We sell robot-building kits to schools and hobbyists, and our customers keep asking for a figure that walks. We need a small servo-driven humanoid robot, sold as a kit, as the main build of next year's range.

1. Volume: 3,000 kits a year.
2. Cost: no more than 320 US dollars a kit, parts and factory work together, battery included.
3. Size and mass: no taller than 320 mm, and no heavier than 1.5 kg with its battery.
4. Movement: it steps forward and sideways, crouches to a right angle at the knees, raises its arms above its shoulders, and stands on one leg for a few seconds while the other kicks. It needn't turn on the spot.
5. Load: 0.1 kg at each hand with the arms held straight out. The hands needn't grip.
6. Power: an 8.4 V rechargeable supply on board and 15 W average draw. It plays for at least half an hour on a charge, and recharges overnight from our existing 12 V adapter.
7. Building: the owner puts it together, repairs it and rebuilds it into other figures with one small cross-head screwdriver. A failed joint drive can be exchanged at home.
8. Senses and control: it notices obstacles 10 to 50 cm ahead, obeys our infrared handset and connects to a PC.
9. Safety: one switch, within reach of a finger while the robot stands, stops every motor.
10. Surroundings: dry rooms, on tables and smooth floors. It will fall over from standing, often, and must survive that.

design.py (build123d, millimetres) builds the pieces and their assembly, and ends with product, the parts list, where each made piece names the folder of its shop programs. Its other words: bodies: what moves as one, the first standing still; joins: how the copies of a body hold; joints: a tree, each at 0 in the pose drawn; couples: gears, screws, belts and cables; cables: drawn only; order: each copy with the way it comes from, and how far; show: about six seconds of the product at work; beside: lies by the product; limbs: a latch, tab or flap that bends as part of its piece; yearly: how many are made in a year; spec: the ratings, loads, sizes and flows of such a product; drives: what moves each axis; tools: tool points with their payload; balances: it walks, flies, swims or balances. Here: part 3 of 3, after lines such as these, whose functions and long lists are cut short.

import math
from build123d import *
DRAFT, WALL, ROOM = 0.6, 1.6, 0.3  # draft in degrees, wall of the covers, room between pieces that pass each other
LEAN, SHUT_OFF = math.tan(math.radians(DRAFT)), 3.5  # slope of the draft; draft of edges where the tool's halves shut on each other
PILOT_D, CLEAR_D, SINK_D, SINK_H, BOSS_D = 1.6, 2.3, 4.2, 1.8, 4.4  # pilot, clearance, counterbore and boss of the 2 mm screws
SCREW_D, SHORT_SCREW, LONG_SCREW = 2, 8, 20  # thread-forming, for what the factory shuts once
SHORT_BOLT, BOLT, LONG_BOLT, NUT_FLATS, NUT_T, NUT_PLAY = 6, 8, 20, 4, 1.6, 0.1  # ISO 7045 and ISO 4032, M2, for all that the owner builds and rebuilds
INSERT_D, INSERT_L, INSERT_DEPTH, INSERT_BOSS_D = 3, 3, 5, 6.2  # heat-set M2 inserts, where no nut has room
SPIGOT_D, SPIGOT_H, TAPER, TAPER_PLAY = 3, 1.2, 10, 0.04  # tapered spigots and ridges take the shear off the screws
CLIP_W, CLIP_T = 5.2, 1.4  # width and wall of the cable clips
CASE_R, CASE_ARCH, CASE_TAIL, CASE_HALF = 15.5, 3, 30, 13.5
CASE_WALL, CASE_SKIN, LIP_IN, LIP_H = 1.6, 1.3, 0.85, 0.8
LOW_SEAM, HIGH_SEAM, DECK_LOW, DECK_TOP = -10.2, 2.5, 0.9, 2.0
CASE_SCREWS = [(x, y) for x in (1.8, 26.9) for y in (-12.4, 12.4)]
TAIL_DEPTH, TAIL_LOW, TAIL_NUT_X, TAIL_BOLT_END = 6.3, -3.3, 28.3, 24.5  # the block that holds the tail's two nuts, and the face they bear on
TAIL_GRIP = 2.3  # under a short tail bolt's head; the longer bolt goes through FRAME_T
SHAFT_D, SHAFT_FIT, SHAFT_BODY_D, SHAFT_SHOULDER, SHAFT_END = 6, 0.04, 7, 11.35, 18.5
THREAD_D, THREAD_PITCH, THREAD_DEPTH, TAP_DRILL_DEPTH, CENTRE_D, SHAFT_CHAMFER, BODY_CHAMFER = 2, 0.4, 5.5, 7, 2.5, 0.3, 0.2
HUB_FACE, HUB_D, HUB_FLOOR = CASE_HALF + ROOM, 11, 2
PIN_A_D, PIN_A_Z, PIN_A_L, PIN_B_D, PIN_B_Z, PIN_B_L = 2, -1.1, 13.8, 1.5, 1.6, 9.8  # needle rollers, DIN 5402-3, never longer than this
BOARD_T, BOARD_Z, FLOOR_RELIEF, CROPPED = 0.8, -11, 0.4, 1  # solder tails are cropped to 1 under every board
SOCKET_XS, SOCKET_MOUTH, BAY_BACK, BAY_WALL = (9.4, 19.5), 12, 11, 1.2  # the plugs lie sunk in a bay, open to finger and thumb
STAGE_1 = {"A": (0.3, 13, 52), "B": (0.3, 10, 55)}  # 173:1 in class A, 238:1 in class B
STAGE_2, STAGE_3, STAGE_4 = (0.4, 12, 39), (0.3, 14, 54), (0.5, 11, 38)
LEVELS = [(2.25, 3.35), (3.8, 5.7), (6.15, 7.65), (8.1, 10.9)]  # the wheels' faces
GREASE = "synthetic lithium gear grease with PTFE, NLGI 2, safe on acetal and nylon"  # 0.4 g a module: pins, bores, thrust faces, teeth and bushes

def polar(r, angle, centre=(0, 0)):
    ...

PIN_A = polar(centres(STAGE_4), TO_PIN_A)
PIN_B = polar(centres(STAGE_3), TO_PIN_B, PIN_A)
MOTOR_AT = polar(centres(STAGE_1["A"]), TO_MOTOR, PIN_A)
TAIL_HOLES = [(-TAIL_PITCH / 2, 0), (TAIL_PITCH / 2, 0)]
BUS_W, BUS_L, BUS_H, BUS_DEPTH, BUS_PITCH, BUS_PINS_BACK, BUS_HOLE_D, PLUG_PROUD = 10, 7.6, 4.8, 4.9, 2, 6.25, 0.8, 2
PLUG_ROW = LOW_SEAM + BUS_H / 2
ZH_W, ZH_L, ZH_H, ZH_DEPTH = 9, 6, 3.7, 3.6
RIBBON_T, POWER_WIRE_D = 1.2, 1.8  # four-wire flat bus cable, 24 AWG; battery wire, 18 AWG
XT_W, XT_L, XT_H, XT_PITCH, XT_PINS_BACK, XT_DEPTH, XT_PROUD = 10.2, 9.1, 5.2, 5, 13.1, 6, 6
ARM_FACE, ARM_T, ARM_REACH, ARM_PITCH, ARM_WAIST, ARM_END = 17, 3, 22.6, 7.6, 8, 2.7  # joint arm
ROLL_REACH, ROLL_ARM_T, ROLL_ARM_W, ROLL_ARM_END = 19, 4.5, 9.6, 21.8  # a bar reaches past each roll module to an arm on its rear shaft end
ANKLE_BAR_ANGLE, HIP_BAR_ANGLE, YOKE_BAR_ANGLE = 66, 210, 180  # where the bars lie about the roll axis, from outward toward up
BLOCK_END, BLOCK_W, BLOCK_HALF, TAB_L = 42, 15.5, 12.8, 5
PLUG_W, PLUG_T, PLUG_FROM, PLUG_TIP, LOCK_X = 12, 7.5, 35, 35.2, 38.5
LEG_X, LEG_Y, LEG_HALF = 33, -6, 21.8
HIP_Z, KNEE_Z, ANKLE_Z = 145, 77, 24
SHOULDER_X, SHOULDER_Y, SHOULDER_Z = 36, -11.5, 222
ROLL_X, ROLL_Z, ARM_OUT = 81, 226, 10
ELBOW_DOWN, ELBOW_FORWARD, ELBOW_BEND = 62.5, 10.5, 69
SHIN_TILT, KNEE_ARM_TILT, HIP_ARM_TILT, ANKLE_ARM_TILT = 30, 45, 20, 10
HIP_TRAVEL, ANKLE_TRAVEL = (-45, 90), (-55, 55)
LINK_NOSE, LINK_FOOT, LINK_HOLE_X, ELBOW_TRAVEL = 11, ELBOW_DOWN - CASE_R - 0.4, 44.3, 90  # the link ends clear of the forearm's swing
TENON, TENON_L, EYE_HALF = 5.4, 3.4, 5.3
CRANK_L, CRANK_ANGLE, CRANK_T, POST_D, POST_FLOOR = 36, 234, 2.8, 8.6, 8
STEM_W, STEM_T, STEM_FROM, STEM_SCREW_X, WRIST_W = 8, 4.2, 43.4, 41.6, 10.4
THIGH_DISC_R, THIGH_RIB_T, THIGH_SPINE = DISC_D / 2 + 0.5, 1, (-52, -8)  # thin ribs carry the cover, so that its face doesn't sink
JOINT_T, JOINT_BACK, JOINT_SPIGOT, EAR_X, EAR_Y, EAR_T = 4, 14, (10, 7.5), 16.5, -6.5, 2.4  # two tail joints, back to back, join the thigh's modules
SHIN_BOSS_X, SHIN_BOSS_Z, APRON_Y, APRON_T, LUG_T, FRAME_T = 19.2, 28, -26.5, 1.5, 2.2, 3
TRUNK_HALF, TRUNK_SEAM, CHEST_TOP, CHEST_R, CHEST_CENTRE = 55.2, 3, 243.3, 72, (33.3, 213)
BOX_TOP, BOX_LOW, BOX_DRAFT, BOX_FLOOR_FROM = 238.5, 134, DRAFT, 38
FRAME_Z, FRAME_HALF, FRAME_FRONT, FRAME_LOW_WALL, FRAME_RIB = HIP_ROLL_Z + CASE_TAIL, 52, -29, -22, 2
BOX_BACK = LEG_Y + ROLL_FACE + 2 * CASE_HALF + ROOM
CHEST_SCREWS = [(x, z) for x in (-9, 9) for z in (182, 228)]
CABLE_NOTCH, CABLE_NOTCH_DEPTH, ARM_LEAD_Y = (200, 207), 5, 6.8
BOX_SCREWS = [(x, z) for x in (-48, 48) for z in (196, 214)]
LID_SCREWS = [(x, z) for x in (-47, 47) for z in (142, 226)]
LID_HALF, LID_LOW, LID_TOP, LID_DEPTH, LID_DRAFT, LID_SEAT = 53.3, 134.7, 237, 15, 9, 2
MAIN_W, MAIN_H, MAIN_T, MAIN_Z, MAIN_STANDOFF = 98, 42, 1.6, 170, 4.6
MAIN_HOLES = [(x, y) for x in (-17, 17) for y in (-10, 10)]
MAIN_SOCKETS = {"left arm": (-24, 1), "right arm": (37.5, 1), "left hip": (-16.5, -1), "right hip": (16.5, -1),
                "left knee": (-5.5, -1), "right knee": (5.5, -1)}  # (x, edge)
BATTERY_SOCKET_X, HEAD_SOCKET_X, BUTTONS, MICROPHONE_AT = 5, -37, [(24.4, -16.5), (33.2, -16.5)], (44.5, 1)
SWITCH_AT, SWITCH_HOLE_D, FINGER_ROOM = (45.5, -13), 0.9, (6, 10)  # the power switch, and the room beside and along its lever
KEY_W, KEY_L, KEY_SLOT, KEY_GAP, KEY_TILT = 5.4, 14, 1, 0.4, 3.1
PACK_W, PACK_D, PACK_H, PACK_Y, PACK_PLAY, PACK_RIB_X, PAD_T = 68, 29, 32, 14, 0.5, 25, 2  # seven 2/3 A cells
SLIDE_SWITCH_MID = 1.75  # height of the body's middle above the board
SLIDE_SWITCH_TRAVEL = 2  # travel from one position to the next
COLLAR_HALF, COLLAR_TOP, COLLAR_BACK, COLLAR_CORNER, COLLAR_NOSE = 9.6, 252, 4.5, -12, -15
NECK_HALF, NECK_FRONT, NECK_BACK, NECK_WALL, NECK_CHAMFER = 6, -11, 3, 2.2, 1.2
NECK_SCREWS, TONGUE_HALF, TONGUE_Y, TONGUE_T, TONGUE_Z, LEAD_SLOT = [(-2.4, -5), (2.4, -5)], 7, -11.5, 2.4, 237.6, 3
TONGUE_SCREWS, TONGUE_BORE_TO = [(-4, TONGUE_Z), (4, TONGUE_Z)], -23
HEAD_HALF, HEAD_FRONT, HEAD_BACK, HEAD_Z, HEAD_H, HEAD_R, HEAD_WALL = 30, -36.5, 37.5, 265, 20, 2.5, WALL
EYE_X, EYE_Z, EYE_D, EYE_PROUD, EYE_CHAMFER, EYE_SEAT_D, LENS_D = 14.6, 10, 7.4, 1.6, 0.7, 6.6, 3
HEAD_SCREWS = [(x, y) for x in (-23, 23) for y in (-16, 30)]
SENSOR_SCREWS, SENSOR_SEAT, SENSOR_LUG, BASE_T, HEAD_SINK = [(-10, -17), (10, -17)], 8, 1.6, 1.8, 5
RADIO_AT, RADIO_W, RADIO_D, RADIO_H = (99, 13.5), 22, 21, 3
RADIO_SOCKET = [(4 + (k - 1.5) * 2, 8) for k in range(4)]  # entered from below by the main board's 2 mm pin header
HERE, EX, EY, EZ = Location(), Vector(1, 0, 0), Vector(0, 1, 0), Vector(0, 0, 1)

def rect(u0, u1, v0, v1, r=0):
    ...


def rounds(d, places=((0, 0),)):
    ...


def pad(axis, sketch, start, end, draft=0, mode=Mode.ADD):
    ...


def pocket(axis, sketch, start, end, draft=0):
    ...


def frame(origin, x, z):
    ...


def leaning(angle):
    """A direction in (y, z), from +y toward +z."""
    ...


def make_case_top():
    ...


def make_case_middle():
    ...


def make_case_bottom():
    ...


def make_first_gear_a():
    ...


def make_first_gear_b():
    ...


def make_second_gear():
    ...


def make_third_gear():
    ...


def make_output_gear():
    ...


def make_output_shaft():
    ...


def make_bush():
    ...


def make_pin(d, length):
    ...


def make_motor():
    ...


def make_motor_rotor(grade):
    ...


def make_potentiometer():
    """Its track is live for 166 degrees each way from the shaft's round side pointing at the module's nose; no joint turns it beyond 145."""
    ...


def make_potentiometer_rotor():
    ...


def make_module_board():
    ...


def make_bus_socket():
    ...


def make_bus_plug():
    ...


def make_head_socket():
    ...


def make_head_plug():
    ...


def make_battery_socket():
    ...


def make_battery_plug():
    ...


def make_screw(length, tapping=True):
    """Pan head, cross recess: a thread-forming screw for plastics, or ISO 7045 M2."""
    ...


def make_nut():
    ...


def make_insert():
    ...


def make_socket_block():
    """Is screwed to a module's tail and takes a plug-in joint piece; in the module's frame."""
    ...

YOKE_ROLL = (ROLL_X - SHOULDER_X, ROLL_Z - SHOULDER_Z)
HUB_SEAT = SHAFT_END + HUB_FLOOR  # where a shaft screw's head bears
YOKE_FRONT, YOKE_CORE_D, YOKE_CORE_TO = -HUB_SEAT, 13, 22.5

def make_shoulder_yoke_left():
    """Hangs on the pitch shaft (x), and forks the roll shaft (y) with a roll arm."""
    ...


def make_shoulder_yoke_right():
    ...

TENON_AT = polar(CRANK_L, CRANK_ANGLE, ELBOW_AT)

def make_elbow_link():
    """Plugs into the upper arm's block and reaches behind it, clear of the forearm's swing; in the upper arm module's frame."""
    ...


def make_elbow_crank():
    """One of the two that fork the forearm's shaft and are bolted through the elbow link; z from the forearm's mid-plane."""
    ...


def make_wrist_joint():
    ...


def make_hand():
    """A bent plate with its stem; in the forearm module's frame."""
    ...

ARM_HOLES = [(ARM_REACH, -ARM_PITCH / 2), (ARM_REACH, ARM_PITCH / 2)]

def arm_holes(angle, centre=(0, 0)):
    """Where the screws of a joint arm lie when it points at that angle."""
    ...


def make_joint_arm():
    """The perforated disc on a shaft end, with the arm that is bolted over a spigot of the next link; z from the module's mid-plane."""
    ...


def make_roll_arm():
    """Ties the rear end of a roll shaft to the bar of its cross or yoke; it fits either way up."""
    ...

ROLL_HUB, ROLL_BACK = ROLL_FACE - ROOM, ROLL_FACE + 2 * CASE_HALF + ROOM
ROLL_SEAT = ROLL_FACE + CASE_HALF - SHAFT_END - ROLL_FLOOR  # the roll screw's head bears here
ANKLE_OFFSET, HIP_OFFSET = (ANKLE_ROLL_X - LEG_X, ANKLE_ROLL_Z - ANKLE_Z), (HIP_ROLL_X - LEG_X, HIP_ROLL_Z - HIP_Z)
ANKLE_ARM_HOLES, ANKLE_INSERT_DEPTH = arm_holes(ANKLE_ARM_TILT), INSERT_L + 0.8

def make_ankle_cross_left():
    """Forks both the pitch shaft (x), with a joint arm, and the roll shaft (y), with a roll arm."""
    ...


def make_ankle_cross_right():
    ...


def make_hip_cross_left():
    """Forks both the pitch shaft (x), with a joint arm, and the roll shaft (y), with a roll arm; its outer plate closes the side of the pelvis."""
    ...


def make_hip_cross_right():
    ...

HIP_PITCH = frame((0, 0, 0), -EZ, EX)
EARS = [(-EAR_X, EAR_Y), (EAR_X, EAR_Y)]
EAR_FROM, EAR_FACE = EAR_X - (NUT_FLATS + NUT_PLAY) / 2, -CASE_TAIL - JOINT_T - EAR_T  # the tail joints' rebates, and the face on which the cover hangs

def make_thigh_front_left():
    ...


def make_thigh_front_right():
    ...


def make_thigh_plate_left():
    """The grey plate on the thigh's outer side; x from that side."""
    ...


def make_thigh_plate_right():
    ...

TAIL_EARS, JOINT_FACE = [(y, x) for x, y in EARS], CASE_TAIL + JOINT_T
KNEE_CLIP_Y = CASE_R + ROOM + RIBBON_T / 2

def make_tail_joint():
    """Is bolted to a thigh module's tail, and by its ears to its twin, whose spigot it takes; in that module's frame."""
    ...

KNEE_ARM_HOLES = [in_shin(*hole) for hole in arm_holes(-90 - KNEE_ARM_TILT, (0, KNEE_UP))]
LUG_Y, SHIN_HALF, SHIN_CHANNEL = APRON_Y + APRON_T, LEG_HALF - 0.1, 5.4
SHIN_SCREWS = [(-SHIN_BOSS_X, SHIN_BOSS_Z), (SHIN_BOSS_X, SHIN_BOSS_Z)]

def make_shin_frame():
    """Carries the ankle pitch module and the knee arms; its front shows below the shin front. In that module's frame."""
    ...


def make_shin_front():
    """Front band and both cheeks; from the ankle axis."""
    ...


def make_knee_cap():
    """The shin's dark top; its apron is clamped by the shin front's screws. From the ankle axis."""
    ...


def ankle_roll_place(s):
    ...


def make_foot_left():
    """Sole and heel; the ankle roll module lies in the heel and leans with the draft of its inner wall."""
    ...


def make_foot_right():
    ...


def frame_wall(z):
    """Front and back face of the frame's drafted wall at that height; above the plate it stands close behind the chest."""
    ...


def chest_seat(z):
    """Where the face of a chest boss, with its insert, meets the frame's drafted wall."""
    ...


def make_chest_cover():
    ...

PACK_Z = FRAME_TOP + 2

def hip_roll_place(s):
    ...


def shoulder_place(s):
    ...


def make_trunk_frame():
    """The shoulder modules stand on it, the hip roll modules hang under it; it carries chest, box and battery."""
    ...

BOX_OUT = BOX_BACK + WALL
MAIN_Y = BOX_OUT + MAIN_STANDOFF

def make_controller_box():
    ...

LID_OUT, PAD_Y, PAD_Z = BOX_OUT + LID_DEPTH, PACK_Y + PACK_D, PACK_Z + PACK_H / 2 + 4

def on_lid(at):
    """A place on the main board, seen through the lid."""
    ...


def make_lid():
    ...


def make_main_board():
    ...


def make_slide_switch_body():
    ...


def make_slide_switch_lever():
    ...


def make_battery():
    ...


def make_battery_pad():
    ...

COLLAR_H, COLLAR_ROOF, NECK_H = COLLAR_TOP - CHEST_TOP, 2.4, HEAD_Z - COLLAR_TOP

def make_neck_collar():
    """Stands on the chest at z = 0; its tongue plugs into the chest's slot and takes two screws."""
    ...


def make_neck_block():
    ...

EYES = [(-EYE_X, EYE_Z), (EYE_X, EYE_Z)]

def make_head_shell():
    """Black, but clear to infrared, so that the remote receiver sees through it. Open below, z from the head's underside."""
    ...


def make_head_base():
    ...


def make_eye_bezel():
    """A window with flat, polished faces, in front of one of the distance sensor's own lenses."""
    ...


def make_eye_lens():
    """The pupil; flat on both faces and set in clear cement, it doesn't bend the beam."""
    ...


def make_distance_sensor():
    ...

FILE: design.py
def make_radio_module():
    with BuildPart() as radio:
        pad("z", rect(-RADIO_W / 2, RADIO_W / 2, -RADIO_D / 2, RADIO_D / 2), 0, RADIO_H - 0.6)
        for chip in ((-7, -1, 1, 7), (1, 6, -2, 3), (-8, -5, -7, -2), (2, 9, -8, -5), (0, 8, 6.8, 9.2)):
            pad("z", rect(*chip), RADIO_H - 0.6, RADIO_H)
        pocket("z", rounds(0.8, RADIO_SOCKET), 0, RADIO_H)
    return radio.part


# ---------------------------------------------------------------- where every copy stands, and the order of assembly

PLACES, BODIES, JOINS, JOINTS, COUPLES, DRIVES, ORDER, MODULES = {}, {"trunk": []}, [], [], [], [], [], {}
# Peak: 6.3 mN m at stall, times the ratio, times 0.72 for four stages; rated is a third of it. Class B stands at hip roll and knee.
RATINGS = {"A": {"rated": 0.26, "peak": 0.78, "speed": 398}, "B": {"rated": 0.36, "peak": 1.07, "speed": 290}}
SIDES, LEG_JOINTS = {"left": 1, "right": -1}, ("hip roll", "hip pitch", "knee", "ankle pitch", "ankle roll")


def point(place, *at):
    return (place * Pos(*at)).position


def heading(place, way):
    return point(place, *way) - place.position


def listed(vector):
    return [round(v, 4) + 0.0 for v in vector]


def put(name, place, body):
    PLACES.setdefault(name, []).append(place)
    BODIES.setdefault(body, []).append(f"{name}-{len(PLACES[name])}")
    return BODIES[body][-1]


def step(copies, way=None, travel=0, place=HERE):
    copies = [copies] if isinstance(copies, str) else copies
    return {"put": copies} if way is None else {"put": copies, "from": listed(heading(place, way)), "travel": travel}


def group(name, steps):
    ORDER.append({"group": name, "steps": steps})
    return "@" + name


def screws(place, heads, way, body, name="Screw", travel=12):
    """Screws whose heads bear at these points and whose shanks point that way."""
    return step([put(name, place * Location(Plane(head, z_dir=-way)), body) for head in heads], -way, travel, place)


def shaft_screw(place, head, way, body):
    return screws(place, [head], way, body, "Shaft screw, thread lock", 8)


def tail_bolts(place, grip, body):
    return screws(place, [(CASE_TAIL + grip, y, z) for y, z in TAIL_HOLES], -EX, body, "Bolt" if grip == FRAME_T else "Short bolt")


def with_inserts(name, place, body, *faces):
    """A moulding with its inserts melted in; each face is the way out of its holes, and their mouths."""
    piece = put(name, place, body)
    steps = [step(piece)]
    for way, mouths in faces:
        inserts = [put("Insert", place * Location(Plane(mouth, z_dir=way)), body) for mouth in mouths]
        JOINS.extend([insert, piece, "press"] for insert in inserts)
        steps.append(step(inserts, way, 5, place))
    return group(f"{piece} with inserts", steps)


def greased(put_on):
    return {**put_on, "grease": GREASE}


def in_mesh(turn, count, centre, other_count, other_centre):
    """The turn of a gear whose teeth lie in the gaps of another."""
    line = math.degrees(math.atan2(other_centre[1] - centre[1], other_centre[0] - centre[0]))
    return line + 180 - (0.5 - (line - turn) * count / 360) % 1 * 360 / other_count


def servo(joint, place, grade, case, output, key, axis, travel, case_moves):
    """One module with its joint; the round side of its shaft's ends points along key, as the joint piece's arm does."""
    MODULES[joint] = place, case
    at = lambda centre, z, turn=0: place * Pos(*centre, z) * Rot(0, 0, turn)
    turn = math.degrees(math.atan2(key.dot(heading(place, EY)), key.dot(heading(place, EX))))
    on, moves = (output, case) if case_moves else (case, output)
    JOINTS.append({"name": joint, "type": "hinge", "on": on, "moves": moves, "at": listed(place.position), "axis": listed(axis), "range": list(travel)})

    middle, top, bottom = (put(f"Case {part}", place, case) for part in ("middle", "top", "bottom"))
    bushes = [put("Bush", place * Rot(flip, 0, 0) * Pos(0, 0, CASE_HALF - CASE_SKIN), case) for flip in (0, 180)]
    pins = [put("Long gear pin", at(PIN_A, PIN_A_Z), case), put("Short gear pin", at(PIN_B, PIN_B_Z), case)]
    motor, board = put(f"Motor {grade}", at(MOTOR_AT, DECK_LOW), case), put("Module board", at((0, 0), BOARD_Z), case)
    sockets = [put("Bus socket", at((x, SOCKET_MOUTH), LOW_SEAM), case) for x in SOCKET_XS]
    pot, wiper = put("Potentiometer", at((0, 0), LOW_SEAM), case), put("Potentiometer rotor", at((0, 0), LOW_SEAM, turn), output)
    shaft, wheel = put("Output shaft", at((0, 0), 0, turn), output), put("Output gear", at((0, 0), LEVELS[3][0], turn), output)
    nuts = [put("Nut", place * frame((TAIL_NUT_X, y, z), EZ, -EX), case) for y, z in TAIL_HOLES]
    JOINS.extend([[bushes[0], top, "press"], [bushes[1], bottom, "press"], [wheel, shaft, "glue"], [motor, middle, "glue"]] + [[pin, middle, "press"] for pin in pins]
                 + [[part, board, "solder"] for part in (motor, pot, *sockets)])  # the potentiometer by three tags under its body

    train, driver, driver_at, driver_joint, sense = [], wheel, (0, 0), joint, -1 if case_moves else 1
    for name, part, centre, z, stage in (("third gear", "Third gear", PIN_A, LEVELS[2][0], STAGE_4), ("second gear", "Second gear", PIN_B, LEVELS[1][0], STAGE_3),
                                         ("first gear", f"First gear {grade}", PIN_A, LEVELS[0][0], STAGE_2),
                                         ("rotor", f"Motor rotor {grade}", MOTOR_AT, DECK_LOW, STAGE_1[grade])):
        name, turn = f"{joint} {name}", in_mesh(turn, stage[2], driver_at, stage[1], centre)
        train.append(put(part, at(centre, z, turn), name))
        JOINTS.append({"name": name, "type": "hinge", "on": case, "moves": name, "at": listed(point(place, *centre, z)), "axis": listed(axis)})
        COUPLES.append({"follows": name, "drive": driver_joint, "ratio": -sense * stage[2] / stage[1], "between": [train[-1], driver]})
        driver, driver_at, driver_joint, sense = train[-1], centre, name, 1
    rotor = train.pop()
    DRIVES.append({"joint": joint, "by": [motor, rotor], **RATINGS[grade]})

    above, below = (lambda copies, far=16: step(copies, EZ, far, place)), (lambda copies, far=16: step(copies, -EZ, far, place))
    return group(f"{joint} module", [
        step(middle), above(pins), above(nuts),  # the motor rides in on the board, and its tags are soldered once the board sits on its pegs
        below(group(f"{joint} board", [step(board), above([pot, wiper], 4), *[above(socket, 4) for socket in sockets], above([motor, rotor], 4)])),
        below(group(f"{joint} bottom", [step(bottom), above(bushes[1], 6)]), 10), *[greased(above(gear)) for gear in reversed(train)],
        greased(above(group(f"{joint} shaft", [step(shaft), above(wheel, 12)]), 34)),
        greased(above(group(f"{joint} top", [step(top), below(bushes[0], 14)]), 18)),
        screws(place, [(x, y, SINK_H - CASE_HALF) for x, y in CASE_SCREWS], EZ, case, "Case screw", 24)])


def plug_in(place, socket, body, name="Bus plug"):
    plug = put(name, place, body)
    JOINS.append([plug, socket, "press"])  # a friction-locked plug that pulls out by hand
    return step(plug, EY, 6.5, place)


def plugs(joint, count=2):
    """The plugs in a module's sockets, from the tail end."""
    (place, body), first = MODULES[joint], 2 * list(MODULES).index(joint) + 1
    return [plug_in(place * Pos(SOCKET_XS[k], SOCKET_MOUTH, LOW_SEAM), f"Bus socket-{first + k}", body) for k in (1, 0)[:count]]


def joint_arm(name, place, body):
    """A joint arm's three steps: the arm, its two bolts, and the screw into the shaft."""
    return [step(put(name, place, body), EZ, 8, place), screws(place, [(*hole, ARM_FACE + ARM_T) for hole in ARM_HOLES], -EZ, body, "Short bolt"),
            shaft_screw(place, (0, 0, HUB_SEAT), -EZ, body)]


def bar_insert(at, angle, end, s):
    x, z = polar(ROLL_REACH, angle, at)
    return EY, [(s * x, end + SPIGOT_H, z)]


def roll_arm(place, body):
    return [step(put("Roll arm", place, body), EY, 8), screws(place, [(ROLL_REACH, 0, ROLL_ARM_T - SPIGOT_H)], -EZ, body, "Short bolt")]

def roll_cross(name, place, body, s, at, angle, foot_side, holes):
    """A cross goes onto the front of its roll shaft, and the roll arm closes the fork behind."""
    (x, z), (across, up) = at, polar(1, angle)
    cross = with_inserts(name, place, body, bar_insert(at, angle, ROLL_BACK, s), (EX * foot_side, [(foot_side * ARM_FACE, *hole) for hole in holes]))
    return [step(cross, -EY, 36), shaft_screw(place, (s * x, ROLL_SEAT, z), EY, body), *roll_arm(place * frame((s * x, ROLL_BACK, z), (s * across, 0, up), EY), body)]


def jointed(joint, module, place, body):
    """A thigh module with the tail joint on its tail."""
    return group(joint, [step(module), step(put("Tail joint", place, body), EX, 6, place), tail_bolts(place, TAIL_GRIP, body)])


def leg(side, s):
    hip, thigh, shin, ankle, foot = (f"{side} {link}" for link in ("hip", "thigh", "shin", "ankle", "foot"))
    hip_roll, hip_pitch, knee, ankle_pitch, ankle_roll = (f"{side} {joint}" for joint in LEG_JOINTS)
    at_hip, at_knee, at_ankle, floor = (Pos(s * LEG_X, LEG_Y, z) for z in (HIP_Z, KNEE_Z, ANKLE_Z, 0))
    out, knee_arm, hip_arm, ankle_arm = EX * s, leaning(-90 - KNEE_ARM_TILT), leaning(HIP_ARM_TILT), leaning(ANKLE_ARM_TILT)
    hip_bar, ankle_bar = (Vector(s * x, 0, z) for x, z in (polar(1, HIP_BAR_ANGLE), polar(1, ANKLE_BAR_ANGLE)))
    upper, lower = at_hip * HIP_PITCH, frame(at_knee.position, EZ, -EX)
    in_frame, in_heel = frame(at_ankle.position, leaning(90 + SHIN_TILT), -EX), floor * ankle_roll_place(s)
    modules = [servo(hip_roll, hip_roll_place(s), "B", "trunk", hip, hip_bar, -EY * s, (-10, 60), False),
               servo(hip_pitch, upper, "A", thigh, hip, hip_arm, -EX, HIP_TRAVEL, True),
               servo(knee, lower, "B", thigh, shin, knee_arm, EX, (0, 120), False),
               servo(ankle_pitch, in_frame, "A", shin, ankle, ankle_arm, -EX, ANKLE_TRAVEL, False),
               servo(ankle_roll, in_heel, "A", foot, ankle, ankle_bar, -EY * s, (-25, 25), True)]

    hip_group = group(hip, [step(modules[0]), *roll_cross(f"Hip cross {side}", at_hip, hip, s, HIP_OFFSET, HIP_BAR_ANGLE, -s, arm_holes(HIP_ARM_TILT)), *plugs(hip_roll)])
    front, plate = put(f"Thigh front {side}", at_hip, thigh), put(f"Thigh plate {side}", at_hip * Pos(s * LEG_HALF, 0, 0) * Rot(0, 0, -s * DRAFT), thigh)
    JOINS.append([plate, front, "glue"])
    thigh_group = group(thigh, [step(jointed(hip_pitch, modules[1], upper, thigh)), step(jointed(knee, modules[2], lower, thigh), -EZ, 6),
                                step(group(f"{thigh} cover", [step(front), step(plate, out, 5)]), -EY, 40),
                                step([put("Nut", upper * frame((JOINT_FACE - EAR_T, y, z), EY, -EX), thigh) for y, z in TAIL_EARS], EY, 25),
                                screws(at_hip, [(*at, EAR_FACE - THIGH_RIB_T - 0.08) for at in EARS], EZ, thigh, "Bolt"), *plugs(hip_pitch, 1), *plugs(knee)])
    shin_frame = with_inserts("Shin frame", in_frame, shin, *[(EZ * way, [(*hole, way * ARM_FACE) for hole in KNEE_ARM_HOLES]) for way in (-1, 1)])
    shin_group = group(shin, [step(shin_frame), step(modules[3], -EX, 45, in_frame), tail_bolts(in_frame, FRAME_T, shin), *plugs(ankle_pitch, 1)])
    shin_front = with_inserts("Shin front", at_ankle, shin, (EY, [(x, APRON_Y, z) for x, z in SHIN_SCREWS]))
    inner_knee = joint_arm("Inner joint arm", frame(at_knee.position, knee_arm, -out), shin)
    return group(f"{side} leg", [
        step(put(f"Foot {side}", floor, foot)), step(modules[4], EY, 35, in_heel), tail_bolts(in_heel, TAIL_GRIP, foot),
        *plugs(ankle_roll), *roll_cross(f"Ankle cross {side}", at_ankle, ankle, s, ANKLE_OFFSET, ANKLE_BAR_ANGLE, s, ANKLE_ARM_HOLES),
        step(shin_group, out, 50), shaft_screw(at_ankle, (-s * HUB_SEAT, 0, 0), out, ankle), *joint_arm("Outer joint arm", frame(at_ankle.position, ankle_arm, out), ankle),
        *inner_knee[:2], step(thigh_group, out, 50), inner_knee[2], *joint_arm("Outer joint arm", frame(at_knee.position, knee_arm, out), shin),
        step(put("Knee cap", at_ankle, shin), -EY, 15), step(shin_front, -EY, 50),
        screws(at_ankle, [(x, LUG_Y + LUG_T - (SHIN_BOSS_X - 1) * LEAN, z) for x, z in SHIN_SCREWS], -EY, shin, "Bolt"),
        step(hip_group, out, 50), shaft_screw(at_hip, (s * HUB_SEAT, 0, 0), -out, hip), *joint_arm("Inner joint arm", frame(at_hip.position, hip_arm, -out), hip)])


def blocked(module, place, body):
    """A module with the socket block on its tail."""
    return [step(module), step(put("Socket block", place, body), EX, 6, place), tail_bolts(place, FRAME_T, body)]


def lock_bolt(place, body):
    return screws(place, [(LOCK_X, BLOCK_W / 2 - (LOCK_X - CASE_TAIL) * LEAN, 0)], -EY, body, "Short bolt")


def arm(side, s):
    """The steps that set the shoulder module with its yoke on the frame, and those that hang the arm in the yoke."""
    yoke, upper, fore = (f"{side} {link}" for link in ("yoke", "upper arm", "forearm"))
    centre, out = Pos(s * SHOULDER_X, SHOULDER_Y, SHOULDER_Z), EX * s
    pitch = shoulder_place(s)
    roll = frame((s * ROLL_X, SHOULDER_Y, ROLL_Z), Vector(0, 0, -1).rotate(Axis.Y, -s * ARM_OUT), -EY)
    elbow = frame(point(roll, ELBOW_DOWN, 0, ELBOW_FORWARD), heading(roll, EX.rotate(Axis.Y, -ELBOW_BEND)), heading(roll, EY))
    crank_way = heading(roll, EX.rotate(Axis.Y, -CRANK_ANGLE))
    modules = [servo(f"{side} shoulder pitch", pitch, "A", "trunk", yoke, EZ, -EX, (-130, 130), False),
               servo(f"{side} shoulder roll", roll, "A", upper, yoke, -out, -EY * s, (-ARM_OUT, 160 - ARM_OUT), True),
               servo(f"{side} elbow", elbow, "A", fore, upper, crank_way, -heading(roll, EY), (-ELBOW_TRAVEL - ELBOW_BEND, ELBOW_TRAVEL - ELBOW_BEND), True)]

    wrist, plug_face = elbow * Rot(90 - 90 * s, 0, 0), PLUG_W / 2 - (BLOCK_END - LOCK_X) * LEAN
    hand = group(f"{side} hand", [step(with_inserts("Wrist joint", wrist, fore, *[(EY * way, [(LOCK_X, way * plug_face, 0)]) for way in (-1, 1)])),
                                  step(put("Hand", wrist, fore), EX, 10, wrist), screws(wrist, [(STEM_SCREW_X, 0, 0)], EX, fore)])
    forearm = group(fore, [*blocked(modules[2], elbow, fore), step(hand, EX, 10, elbow), lock_bolt(elbow, fore), *plugs(f"{side} elbow", 1)])
    link = with_inserts("Elbow link", roll, upper, (EY, [(LOCK_X, PLUG_W / 2, 0)]))
    inner, outer = (frame(elbow.position, crank_way, heading(roll, EY) * way) for way in (-s, s))
    whole = group(f"{side} arm", [
        *blocked(modules[1], roll, upper), step(link, EX, 10, roll), lock_bolt(roll, upper), *plugs(f"{side} shoulder roll"),
        step(put("Elbow crank", inner, upper), EZ, 8, inner), step(forearm, EZ, 35, outer), step(put("Elbow crank", outer, upper), EZ, 12, outer),
        step(put("Nut", inner * Pos(CRANK_L, 0, POST_FLOOR), upper), EZ, 12, inner), screws(outer, [(CRANK_L, 0, POST_FLOOR)], -EZ, upper, "Long bolt", 30),
        *[shaft_screw(crank, (0, 0, HUB_SEAT), -EZ, upper) for crank in (inner, outer)]])
    bracket = with_inserts(f"Shoulder yoke {side}", centre, yoke, bar_insert(YOKE_ROLL, YOKE_BAR_ANGLE, HUB_FACE, s))
    shoulder = group(f"{side} shoulder", [step(modules[0]), greased(step(bracket, out, 10)), shaft_screw(centre, (s * HUB_SEAT, 0, 0), -out, yoke), *plugs(f"{side} shoulder pitch")])
    return ([step(shoulder, EZ, 45), tail_bolts(pitch, FRAME_T, "trunk")],
            [step(whole, EY, 60), shaft_screw(centre, (s * YOKE_ROLL[0], YOKE_FRONT, YOKE_ROLL[1]), EY, yoke),
             *roll_arm(centre * frame((s * YOKE_ROLL[0], HUB_FACE, YOKE_ROLL[1]), -out, EY), yoke)])


def head():
    base = Pos(0, 0, HEAD_Z)
    shell = put("Head shell", base, "trunk")
    eyes = [step(shell)]
    for x, z in EYES:
        eye = base * frame((x, HEAD_FRONT + (z - HEAD_R) * LEAN, z), EX, leaning(180 - DRAFT))
        bezel, lens = put("Eye bezel", eye, "trunk"), put("Eye lens", eye, "trunk")
        JOINS.extend([[bezel, shell, "glue"], [lens, bezel, "glue"]])
        eyes += [step(bezel, EZ, 5, eye), step(lens, EZ, 5, eye)]
    shut = group("head", [step(put("Head base", base, "trunk")), step(put("Distance sensor", base, "trunk"), EZ, 12),
                          screws(base, [(*at, SENSOR_SEAT + SENSOR_LUG) for at in SENSOR_SCREWS], -EZ, "trunk"),
                          step(group("head shell", eyes), EZ, 25), screws(base, [(*at, HEAD_SINK) for at in HEAD_SCREWS], EZ, "trunk")])
    return group("head and neck", [step(put("Neck collar", Pos(0, 0, CHEST_TOP), "trunk")), step(put("Neck block", Pos(0, 0, COLLAR_TOP), "trunk"), EZ, 5),
                                   step(shut, EZ, 5), screws(HERE, [(*at, COLLAR_TOP - COLLAR_ROOF) for at in NECK_SCREWS], EZ, "trunk", "Case screw", 30)])


MAIN = frame((0, MAIN_Y, MAIN_Z), -EX, EY)
MAIN_PORTS = {name: MAIN * Pos(x, edge * MAIN_H / 2, MAIN_T) * Rot(0, 0, 90 - 90 * edge) for name, (x, edge) in MAIN_SOCKETS.items()}
BATTERY_PORT, HEAD_PORT = (MAIN * Pos(x, MAIN_H / 2, MAIN_T) for x in (BATTERY_SOCKET_X, HEAD_SOCKET_X))


def controller():
    """The steps that fill and shut the box on the back."""
    board = put("Main board", MAIN, "trunk")
    sockets = [(place, put("Bus socket", place, "trunk"), "Bus plug") for place in MAIN_PORTS.values()]
    sockets += [(place, put(f"{name} socket", place, "trunk"), f"{name} plug") for name, place in (("Head", HEAD_PORT), ("Battery", BATTERY_PORT))]
    on_board = MAIN * Pos(*SWITCH_AT, MAIN_T) * Rot(0, 0, -90)
    switch = [put("Power switch", on_board, "trunk"), put("Switch lever", on_board, "power switch")]
    JOINTS.append({"name": "power switch", "type": "slide", "on": "trunk", "moves": "power switch", "at": listed(point(on_board, 0, 0, SLIDE_SWITCH_MID)), "axis": [0, 0, -1],
                   "range": [0, SLIDE_SWITCH_TRAVEL], "holds_by": switch})
    JOINS.extend([part, board, "solder"] for part in [switch[0], *[socket for _, socket, _ in sockets]])
    pack, foam = put("Battery", Pos(0, PACK_Y, PACK_Z), "trunk"), put("Battery pad", Pos(0, PAD_Y, PAD_Z), "trunk")
    JOINS.append([foam, pack, "glue"])
    box = with_inserts("Controller box", HERE, "trunk", (EY, [(x, BOX_OUT, z) for x, z in LID_SCREWS]))
    return [step(box, EY, 60), screws(HERE, [(x, BOX_OUT, z) for x, z in BOX_SCREWS], -EY, "trunk", "Short bolt"),
            step(pack, EY, 45), step(foam, EY, 10),
            step(group("main board", [step(board), step(switch, EY, 5), *[step(socket, EY, 5) for _, socket, _ in sockets]]), EY, 10),
            screws(MAIN, [(*at, MAIN_T) for at in MAIN_HOLES], -EZ, "trunk"), *[plug_in(place, socket, "trunk", plug) for place, socket, plug in sockets],
            step(put("Lid", HERE, "trunk"), EY, 25), screws(HERE, [(x, BOX_OUT + LID_SEAT, z) for x, z in LID_SCREWS], -EY, "trunk", "Short bolt", 20)]


def robot():
    steps = [step(with_inserts("Trunk frame", HERE, "trunk", (EY, [(x, BOX_BACK, z) for x, z in BOX_SCREWS])))]
    legs, arms = [leg(side, s) for side, s in SIDES.items()], [arm(side, s) for side, s in SIDES.items()]
    for s, whole_leg, (shoulder, _) in zip(SIDES.values(), legs, arms):
        steps += [*shoulder, step(whole_leg, -EZ, 30), tail_bolts(hip_roll_place(s), FRAME_T, "trunk")]
    steps += [step(with_inserts("Chest cover", HERE, "trunk", (EY, [(x, chest_seat(z), z) for x, z in CHEST_SCREWS])), -EY, 50)]
    steps += [screws(HERE, [(x, frame_wall(z)[1], z) for x, z in CHEST_SCREWS], -EY, "trunk", "Short bolt"),
              step(head(), EZ, 15), screws(HERE, [(x, TONGUE_Y + TONGUE_T, z) for x, z in TONGUE_SCREWS], -EY, "trunk", "Case screw", 24), *controller()]
    for _, hang in arms:
        steps += hang
    ORDER.extend([*steps, step(put("Radio module", Pos(*RADIO_AT, 0), "trunk"), EZ, 10)])


def port(joint, k, way):
    """Where a cable leaves (way 1) or enters (way -1) the plug in a module's socket."""
    place, body = MODULES[joint]
    return [body, listed(point(place, SOCKET_XS[k], SOCKET_MOUTH + PLUG_PROUD, PLUG_ROW)), listed(heading(place, EY) * way)]


def board_port(name, way=1):
    return ["trunk", listed(point(MAIN_PORTS[name], 0, PLUG_PROUD, BUS_H / 2)), listed(heading(MAIN_PORTS[name], EY) * way)]


def via(at, way, body="trunk"):
    return [body, listed(at), listed(Vector(way).normalized())]


def past(joint, at, way):
    """A point of a cable's way, in a module's frame."""
    place, body = MODULES[joint]
    return via(point(place, *at), heading(place, way), body)


def cable(*through, d=RIBBON_T, finish="black rubber"):
    return {"d": d, "finish": finish, "through": list(through)}


def leg_cables(side, s):
    """Two chains, so that no plug feeds more than three motors. Hip pitch and ankle pitch each end one, in the socket that lies clear of the cross."""
    roll, pitch, knee, ankle, foot = (f"{side} {joint}" for joint in LEG_JOINTS)
    y, heel_y, clip = port(roll, 0, 1)[1][1], port(foot, 0, 1)[1][1], (JOINT_FACE, KNEE_CLIP_Y, PLUG_ROW)
    x, back = s * LEG_X, s * LEG_X - PLUG_ROW
    heel_loop = (x + 3, 44, 57) if s > 0 else (x - 5, 50, 54)  # the right foot's sockets lie further back, further from the knee
    return [cable(board_port(f"{side} hip"), via((s * 14.5, 51.5, 141), (-s * 0.3, -1, 0)), via((s * 10, 43, 150), (0, -0.2, 1)), via((s * 10, y, 168), EZ), port(roll, 1, -1)),
            cable(port(roll, 0, 1), via((s * 13.5, y - 1, 159), (0, -0.2, -1)), via((s * 19, 24, 139), (s * 0.7, -0.5, -1)),
                  via((x + 1, 22, 116), (s, 0, -0.2)), via((x + s * 11, 21, 123), (-s * 0.1, -0.3, 1)), port(pitch, 1, -1)),
            cable(board_port(f"{side} knee"), via((s * 5.5, 51, 140.5), -EY), via((s * 14, 34, 139), (s, -0.8, -0.2)), via((s * 31, 30, 120), (s * 0.3, 0, -1)),
                  via((s * 42, 30, 103), (s, 0, 0)), via((s * 49, 26, 117), (-s * 0.3, -0.4, 1)), via((back, 16, 121), (0, -1, 0)),
                  past(knee, clip, -EX), past(knee, (clip[0] - 3, *clip[1:]), -EX), past(knee, (23.8, 18.4, PLUG_ROW), -EX), port(knee, 1, -1)),
            cable(port(knee, 0, 1), via((back, 19, 75), -EZ), via((x + s * 9, 26, 52), (0, 1, -0.4), f"{side} shin"),
                  via(heel_loop, (-s, 0.1, 0.7), f"{side} ankle"), past(foot, (SOCKET_XS[1] - 3, 37, PLUG_ROW + 4 + 4 * s), (1, -0.5, -0.5 - 0.5 * s)), port(foot, 1, -1)),
            cable(port(foot, 0, 1), via((x + s, heel_y - 7, 67), (0.2, -1, 0), f"{side} ankle"), port(ankle, 1, -1))]


def arm_cables(side, s):
    pitch, roll, elbow = (f"{side} {joint}" for joint in ("shoulder pitch", "shoulder roll", "elbow"))
    notch = [via((s * x, ARM_LEAD_Y, sum(CABLE_NOTCH) / 2), EX * s) for x in (FRAME_HALF - 2, TRUNK_HALF)]
    x, clip = port(pitch, 0, 1)[1][0], [past(roll, (TENON_AT[0] + dx, CLIP_W / 2, TENON_AT[1] - EYE_HALF - RIBBON_T / 2), EX) for dx in (-3, 3)]
    to_shoulder = [via((41, 18, 212), -EY), via((34.5, 9.6, 212.6), -EX)] if s > 0 else [via((x, 16, 212.6), -EY)]
    to_notch = [via((x + 6, 8.6, 202.5), EX)] if s > 0 else []
    to_arm = ([via((64, 17, 199), (1, 1.5, 0)), via((78, 44, 211), (0.6, 0, 1)), past(roll, (6, 12, -21), (0.2, 1, 0.4)), past(roll, (9.4, 20.5, -14), EZ)] if s > 0 else
              [via((-61, 13, 200), (0, 1, -0.4)), via((-62, 44, 206), EZ), via((-61, 14, 216), -EY), past(roll, (9.4, 19, -13), EZ)])
    return [cable(board_port(f"{side} arm"), via((s * 39, 49, 202), (s * 0.2, -1, 0.3)), *to_shoulder, port(pitch, 0, -1)),
            cable(port(pitch, 1, 1), *to_notch, *notch, *to_arm, port(roll, 0, -1)),
            cable(port(roll, 1, 1), past(roll, (22, 19, -14), (0.4, -0.2, -1)), *clip, past(elbow, (-12, 21, -5), (0.7, 0.7, -0.2)),
                  past(elbow, (10, 27, PLUG_ROW), (1, -0.1, 0)), port(elbow, 1, -1))]


def trunk_cables():
    lead_y, (x, y, z) = NECK_BACK - 1.6, point(BATTERY_PORT, 0, XT_PROUD, XT_H / 2)
    head_plug = point(HEAD_PORT, 0, PLUG_PROUD, ZH_H / 2)
    sensor = cable(via((0, HEAD_FRONT + HEAD_WALL + 12, HEAD_Z + EYE_Z + 3), EY), via((0, -6, HEAD_Z + EYE_Z + 3), EY), via((0, lead_y, HEAD_Z + 4), -EZ),
                   via((0, lead_y, BOX_TOP), -EZ), via((2, 9, 231), (0.3, 1, 0)), via((18, BOX_BACK, 229), (0.5, 1, 0)),
                   via((head_plug.X, head_plug.Y, 211), -EZ), via(head_plug, -EZ))
    return [sensor, *[cable(via((x + dx, PACK_Y + PACK_D, z + 6.4), EY), via((x + dx, y - 6.4, z + 6.4), EY), via((x + dx, y, z), -EZ), d=POWER_WIRE_D, finish=finish)
                      for dx, finish in ((XT_PITCH / 2, "red rubber"), (-XT_PITCH / 2, "black rubber"))]]


robot()

if __name__ == "__main__":
    def copies(name, piece):
        return [place * piece for place in PLACES[name]]

    joint_arm_piece = make_joint_arm()
    assembly = Compound(children=[
        *copies("Case top", make_case_top()),  # Case top
        *copies("Case middle", make_case_middle()),  # Case middle
        *copies("Case bottom", make_case_bottom()),  # Case bottom
        *copies("First gear A", make_first_gear_a()),  # First gear A
        *copies("First gear B", make_first_gear_b()),  # First gear B
        *copies("Second gear", make_second_gear()),  # Second gear
        *copies("Third gear", make_third_gear()),  # Third gear
        *copies("Output gear", make_output_gear()),  # Output gear
        *copies("Output shaft", make_output_shaft()),  # Output shaft
        *copies("Module board", make_module_board()),  # Module board
        *copies("Bush", make_bush()),  # Bush
        *copies("Long gear pin", make_pin(PIN_A_D, PIN_A_L)),  # Long gear pin
        *copies("Short gear pin", make_pin(PIN_B_D, PIN_B_L)),  # Short gear pin
        *copies("Motor A", make_motor()),  # Motor A
        *copies("Motor rotor A", make_motor_rotor("A")),  # Motor rotor A
        *copies("Motor B", make_motor()),  # Motor B
        *copies("Motor rotor B", make_motor_rotor("B")),  # Motor rotor B
        *copies("Potentiometer", make_potentiometer()),  # Potentiometer
        *copies("Potentiometer rotor", make_potentiometer_rotor()),  # Potentiometer rotor
        *copies("Bus socket", make_bus_socket()),  # Bus socket
        *copies("Bus plug", make_bus_plug()),  # Bus plug
        *copies("Socket block", make_socket_block()),  # Socket block
        *copies("Shoulder yoke left", make_shoulder_yoke_left()),  # Shoulder yoke left
        *copies("Shoulder yoke right", make_shoulder_yoke_right()),  # Shoulder yoke right
        *copies("Elbow link", make_elbow_link()),  # Elbow link
        *copies("Elbow crank", make_elbow_crank()),  # Elbow crank
        *copies("Wrist joint", make_wrist_joint()),  # Wrist joint
        *copies("Hand", make_hand()),  # Hand
        *copies("Outer joint arm", joint_arm_piece),  # Outer joint arm
        *copies("Inner joint arm", joint_arm_piece),  # Inner joint arm
        *copies("Hip cross left", make_hip_cross_left()),  # Hip cross left
        *copies("Hip cross right", make_hip_cross_right()),  # Hip cross right
        *copies("Ankle cross left", make_ankle_cross_left()),  # Ankle cross left
        *copies("Ankle cross right", make_ankle_cross_right()),  # Ankle cross right
        *copies("Roll arm", make_roll_arm()),  # Roll arm
        *copies("Thigh front left", make_thigh_front_left()),  # Thigh front left
        *copies("Thigh front right", make_thigh_front_right()),  # Thigh front right
        *copies("Thigh plate left", make_thigh_plate_left()),  # Thigh plate left
        *copies("Thigh plate right", make_thigh_plate_right()),  # Thigh plate right
        *copies("Tail joint", make_tail_joint()),  # Tail joint
        *copies("Shin frame", make_shin_frame()),  # Shin frame
        *copies("Shin front", make_shin_front()),  # Shin front
        *copies("Knee cap", make_knee_cap()),  # Knee cap
        *copies("Foot left", make_foot_left()),  # Foot left
        *copies("Foot right", make_foot_right()),  # Foot right
        *copies("Trunk frame", make_trunk_frame()),  # Trunk frame
        *copies("Chest cover", make_chest_cover()),  # Chest cover
        *copies("Controller box", make_controller_box()),  # Controller box
        *copies("Lid", make_lid()),  # Lid
        *copies("Main board", make_main_board()),  # Main board
        *copies("Power switch", make_slide_switch_body()),  # Power switch
        *copies("Switch lever", make_slide_switch_lever()),  # Switch lever
        *copies("Head socket", make_head_socket()),  # Head socket
        *copies("Head plug", make_head_plug()),  # Head plug
        *copies("Battery socket", make_battery_socket()),  # Battery socket
        *copies("Battery plug", make_battery_plug()),  # Battery plug
        *copies("Battery", make_battery()),  # Battery
        *copies("Battery pad", make_battery_pad()),  # Battery pad
        *copies("Neck collar", make_neck_collar()),  # Neck collar
        *copies("Neck block", make_neck_block()),  # Neck block
        *copies("Head shell", make_head_shell()),  # Head shell
        *copies("Head base", make_head_base()),  # Head base
        *copies("Eye bezel", make_eye_bezel()),  # Eye bezel
        *copies("Eye lens", make_eye_lens()),  # Eye lens
        *copies("Distance sensor", make_distance_sensor()),  # Distance sensor
        *copies("Radio module", make_radio_module()),  # Radio module
        *copies("Screw", make_screw(SHORT_SCREW)),  # Screw
        *copies("Case screw", make_screw(LONG_SCREW)),  # Case screw
        *copies("Shaft screw, thread lock", make_screw(SHORT_BOLT, False)),  # Shaft screw, thread lock
        *copies("Short bolt", make_screw(SHORT_BOLT, False)),  # Short bolt
        *copies("Bolt", make_screw(BOLT, False)),  # Bolt
        *copies("Long bolt", make_screw(LONG_BOLT, False)),  # Long bolt
        *copies("Nut", make_nut()),  # Nut
        *copies("Insert", make_insert()),  # Insert
    ])


def made(folder, material, finish):
    return {"folder": folder, "material": material, "finish": finish}


DARK, LIGHT = "#3a3a3a plastic", "#bdbdbd plastic"
MOTOR = "brushed DC motor 16 x 11, 8.4 V, 11500 rpm, 0.95 A at stall, with pinion m0.3 z{}"
NEEDLE = "needle roller {} x {} G2, length h13, hardened steel, DIN 5402-3"
SWITCH = "slide switch SPDT, 8.5 x 3.7, 2 mm travel, lever 5"
POTENTIOMETER = "hollow-shaft rotary position sensor 10k, 333 degrees, endless"
SHAFT_THREADS = [{"male": False, "d": THREAD_D, "pitch": THREAD_PITCH, "from": [0, 0, way * SHAFT_END], "to": [0, 0, way * (SHAFT_END - THREAD_DEPTH)]} for way in (1, -1)]


def key_limb(number, at):
    """A key of the lid bends at its root; the last 0.35 of its plunger's stroke is the button's own travel."""
    x, z = on_lid(at)
    return {"name": f"key {number}", "of": "Lid-1", "at": [x, LID_OUT - WALL / 2, z - KEY_L], "axis": [1, 0, 0], "range": [0, KEY_TILT],
            "box": [[x - (KEY_W + KEY_SLOT) / 2, MAIN_Y + MAIN_T, z - KEY_L], [x + (KEY_W + KEY_SLOT) / 2, LID_OUT + 1, z + (KEY_W + KEY_SLOT) / 2]]}


def both(pose):
    return {f"{side} {joint}": angle for side in SIDES for joint, angle in pose.items()}


LEANING = {"left hip roll": -10, "left ankle roll": 10, "right hip roll": 10, "right ankle roll": -10, "right hip pitch": 0, "right knee": 0, "right ankle pitch": 0}
ON_ONE_LEG = {"left hip roll": 1, "left ankle roll": 15, "right hip roll": 0, "right hip pitch": 25, "right knee": 50, "right ankle pitch": 25}

product = {
    "name": "Kit humanoid robot",
    "yearly": 3000,
    "pieces": {
        "Case top": made("case_top", "PA6-GF30", DARK),
        "Case middle": made("case_middle", "PA6-GF30", DARK),
        "Case bottom": made("case_bottom", "PA6-GF30", DARK),
        "First gear A": made("first_gear_a", "acetal (POM)", "white plastic"),
        "First gear B": made("first_gear_b", "alloy steel 42CrMo4", "steel"),
        "Second gear": made("second_gear", "alloy steel 42CrMo4", "steel"),
        "Third gear": made("third_gear", "alloy steel 42CrMo4", "steel"),
        "Output gear": made("output_gear", "sintered steel", "steel"),
        "Output shaft": {**made("output_shaft", "aluminium 7075-T6", "black anodised"), "threads": SHAFT_THREADS},
        "Module board": made("module_board", "FR4", "green plastic"),
        "Bush": made("bush", "brass C360", "brass"),
        "Long gear pin": {"bought": NEEDLE.format(PIN_A_D, PIN_A_L), "material": "hardened steel, 60 HRC", "finish": "ground steel", "grams": 0.34},
        "Short gear pin": {"bought": NEEDLE.format(PIN_B_D, PIN_B_L), "material": "hardened steel, 60 HRC", "finish": "ground steel", "grams": 0.14},
        "Motor A": {"bought": MOTOR.format(STAGE_1["A"][1]), "material": "steel", "finish": "zinc steel", "grams": 6},
        "Motor rotor A": {"bought": MOTOR.format(STAGE_1["A"][1]), "material": "steel", "finish": "brass", "grams": 3},
        "Motor B": {"bought": MOTOR.format(STAGE_1["B"][1]), "material": "steel", "finish": "zinc steel", "grams": 6},
        "Motor rotor B": {"bought": MOTOR.format(STAGE_1["B"][1]), "material": "steel", "finish": "brass", "grams": 3},
        "Potentiometer": {"bought": POTENTIOMETER, "finish": "black plastic", "grams": 0.4},
        "Potentiometer rotor": {"bought": POTENTIOMETER, "finish": "white plastic", "grams": 0.1},
        "Bus socket": {"bought": "Hirose DF3A-4P-2DS side-entry socket, 3 A", "finish": "black plastic", "grams": 0.3},
        "Bus plug": {"bought": "Hirose DF3-4S-2C plug, 3 A, crimped on its 24 AWG lead", "finish": "black plastic", "grams": 0.8},
        "Socket block": made("socket_block", "PA6-GF30", DARK),
        "Shoulder yoke left": made("shoulder_yoke_left", "PA6-GF30", LIGHT),
        "Shoulder yoke right": made("shoulder_yoke_right", "PA6-GF30", LIGHT),
        "Elbow link": made("elbow_link", "PA6-GF30", LIGHT),
        "Elbow crank": made("elbow_crank", "PA6-GF30", DARK),
        "Wrist joint": made("wrist_joint", "PA6-GF30", LIGHT),
        "Hand": made("hand", "ABS", DARK),
        "Outer joint arm": made("joint_arm", "PA6-GF30", LIGHT),
        "Inner joint arm": made("joint_arm", "PA6-GF30", DARK),
        "Hip cross left": made("hip_cross_left", "PA6-GF30", DARK),
        "Hip cross right": made("hip_cross_right", "PA6-GF30", DARK),
        "Ankle cross left": made("ankle_cross_left", "PA6-GF30", DARK),
        "Ankle cross right": made("ankle_cross_right", "PA6-GF30", DARK),
        "Roll arm": made("roll_arm", "PA6-GF30", DARK),
        "Thigh front left": made("thigh_front_left", "PC-ABS", DARK),
        "Thigh front right": made("thigh_front_right", "PC-ABS", DARK),
        "Thigh plate left": made("thigh_plate_left", "ABS", LIGHT),
        "Thigh plate right": made("thigh_plate_right", "ABS", LIGHT),
        "Tail joint": made("tail_joint", "PA6-GF30", DARK),
        "Shin frame": made("shin_frame", "PA6-GF30", DARK),
        "Shin front": made("shin_front", "PC-ABS", LIGHT),
        "Knee cap": made("knee_cap", "ABS", DARK),
        "Foot left": made("foot_left", "PA6-GF30", DARK),
        "Foot right": made("foot_right", "PA6-GF30", DARK),
        "Trunk frame": made("trunk_frame", "PC-ABS", DARK),
        "Chest cover": made("chest_cover", "ABS", DARK),
        "Controller box": made("controller_box", "ABS", DARK),
        "Lid": made("lid", "ABS", DARK),
        "Main board": made("main_board", "FR4", "green plastic"),
        "Power switch": {"bought": SWITCH, "material": "zinc steel", "finish": "zinc steel", "grams": 0.24},
        "Switch lever": {"bought": SWITCH, "material": "pom", "finish": "black plastic", "grams": 0.04},
        "Head socket": {"bought": "JST ZH side-entry socket S4B-ZR-SM4A-TF, 1 A", "finish": "white plastic", "grams": 0.2},
        "Head plug": {"bought": "JST ZH plug ZHR-4, 1 A, crimped on its lead", "finish": "white plastic", "grams": 0.5},
        "Battery socket": {"bought": "XT30PW-M board socket, 15 A", "finish": "yellow plastic", "grams": 1.2},
        "Battery plug": {"bought": "XT30U-F plug, 15 A, soldered on its lead", "finish": "yellow plastic", "grams": 1.2},
        "Battery": {"bought": "NiMH battery pack 8.4 V 1.2 Ah, seven 2/3 A cells in a sleeve, with lead and resettable fuse", "finish": "green plastic", "grams": 155},

        "Battery pad": {"bought": "self-adhesive foam pad 40 x 18 x 3", "material": "foam", "finish": "black rubber", "grams": 0.2},
        "Neck collar": made("neck_collar", "PA6-GF30", LIGHT),
        "Neck block": made("neck_block", "ABS", DARK),
        "Head shell": made("head_shell", "PC", DARK),  # shell, bezels and lenses are of grades that are clear to infrared
        "Head base": made("head_base", "ABS", DARK),
        "Eye bezel": made("eye_bezel", "PC", DARK),
        "Eye lens": made("eye_lens", "PC", "#8a8a8a plastic"),
        "Distance sensor": {"bought": "infrared distance sensor 10 to 50 cm with remote receiver, 5 V 35 mA, with lead", "finish": "black plastic", "grams": 5},
        "Radio module": {"bought": "Bluetooth serial radio module 3.3 V", "finish": "#12260f plastic", "grams": 2},
        "Screw": {"bought": "TAPPING 2x8", "finish": "blackened steel"},
        "Case screw": {"bought": "TAPPING 2x20", "finish": "blackened steel"},
        "Shaft screw, thread lock": {"bought": "ISO7045 M2x6"},  # a dry locking patch; all of them pass through nylon
        "Short bolt": {"bought": f"ISO7045 M2x{SHORT_BOLT}", "finish": "blackened steel"},
        "Bolt": {"bought": f"ISO7045 M2x{BOLT}", "finish": "blackened steel"},
        "Long bolt": {"bought": f"ISO7045 M2x{LONG_BOLT}", "finish": "blackened steel"},
        "Nut": {"bought": "ISO4032 M2", "finish": "blackened steel"},
        "Insert": {"bought": f"INSERT M2x{INSERT_L}", "finish": "brass"},
    },
    "bodies": BODIES,
    "joins": JOINS,
    # The ranges are the controller's, each joint's own. It also keeps the links apart: a hip rolls past 45 out only with that arm raised
    # and past 7 in only with the other leg out, and a knee bends past 85 only with hip and ankle bent, as in a squat.
    # An ankle rolls its full 25 both ways at a pitch of -40 to 0. Beyond, it rolls to -19 at a pitch of 20, to -12 at 40, from -8 to 16 at 55, and to -5 at -55
    "joints": JOINTS,
    "couples": COUPLES,
    "drives": DRIVES,
    "limbs": [key_limb(number, at) for number, at in enumerate(BUTTONS, 1)],
    "tools": [{"on": f"Hand-{k + 1}", "at": listed(point(place, 60, 0, 0)), "payload_kg": 0.1} for k, place in enumerate(PLACES["Hand"])],
    "balances": True,
    "beside": ["Radio module-1"],  # in use it sits on the main board's header, under the lid
    # Rails, all from the NiMH pack (8.4 V, 1.2 Ah) through the XT30 plug (15 A, 30 A briefly), the 15 A fuse and the power switch's transistor, which cuts every drive:
    #   8.4 V to six bus chains, each behind its own 3 A resettable fuse; a module takes 0.32 A at its running torque and 0.95 A at stall
    #     hips: main board, hip roll, hip pitch; 1.9 A with both stalled
    #     knees: main board, knee, ankle roll, ankle pitch; arms: main board, shoulder pitch, shoulder roll, elbow; 2.85 A with all three stalled, on plugs of 3 A
    #   5 V, 60 mA, from the main board's regulator: the head's distance sensor and remote receiver, by the head lead, whose plug fits no other socket
    #   3.3 V, 30 mA, from a regulator on each board: controllers, potentiometers, microphone, accelerometer, radio header
    # Each motor hangs on its module's own H-bridge (4 A), and each potentiometer on that module's controller; there are no brakes.
    # A module's controller cuts a stalled motor, from its duty and the shaft's speed.
    # The 12 V adapter, behind a 0.75 A resettable fuse, feeds the regulators and a 0.4 A charger. The controller starts the charge only when it finds a pack,
    # shows it on the yellow lamp, and ends it on the fall of the pack's voltage or after four hours.
    "cables": [*[run for side, s in SIDES.items() for run in leg_cables(side, s) + arm_cables(side, s)], *trunk_cables()],
    "order": ORDER,  # the two plugs of a cable go in at the steps of their own modules
    "show": [
        {"move": both({"hip pitch": 35, "knee": 75, "ankle pitch": 40, "shoulder pitch": 45, "elbow": -30}), "seconds": 1},
        {"move": {**both({"hip pitch": 0, "knee": 0, "ankle pitch": 0, "shoulder pitch": 0}), "left shoulder roll": 80, "left elbow": -65}, "seconds": 1},
        {"move": LEANING, "seconds": 0.7},
        {"move": ON_ONE_LEG, "seconds": 0.8},
        {"move": {"right hip pitch": 65, "right knee": 30, "right ankle pitch": 0, "right shoulder pitch": -35}, "seconds": 0.6},
        {"move": {**ON_ONE_LEG, "right shoulder pitch": 0}, "seconds": 0.6},
        {"move": LEANING, "seconds": 0.8},
        {"move": both({"hip roll": 0, "ankle roll": 0, "shoulder roll": 135, "elbow": -45}), "seconds": 1},
        {"move": both({"shoulder roll": 0, "elbow": 0}), "seconds": 0.9}],
    "spec": {"grams": 1250, "size": [None, None, 285], "volts": 8.4, "watts": 15, "run_hours": 0.5},
}
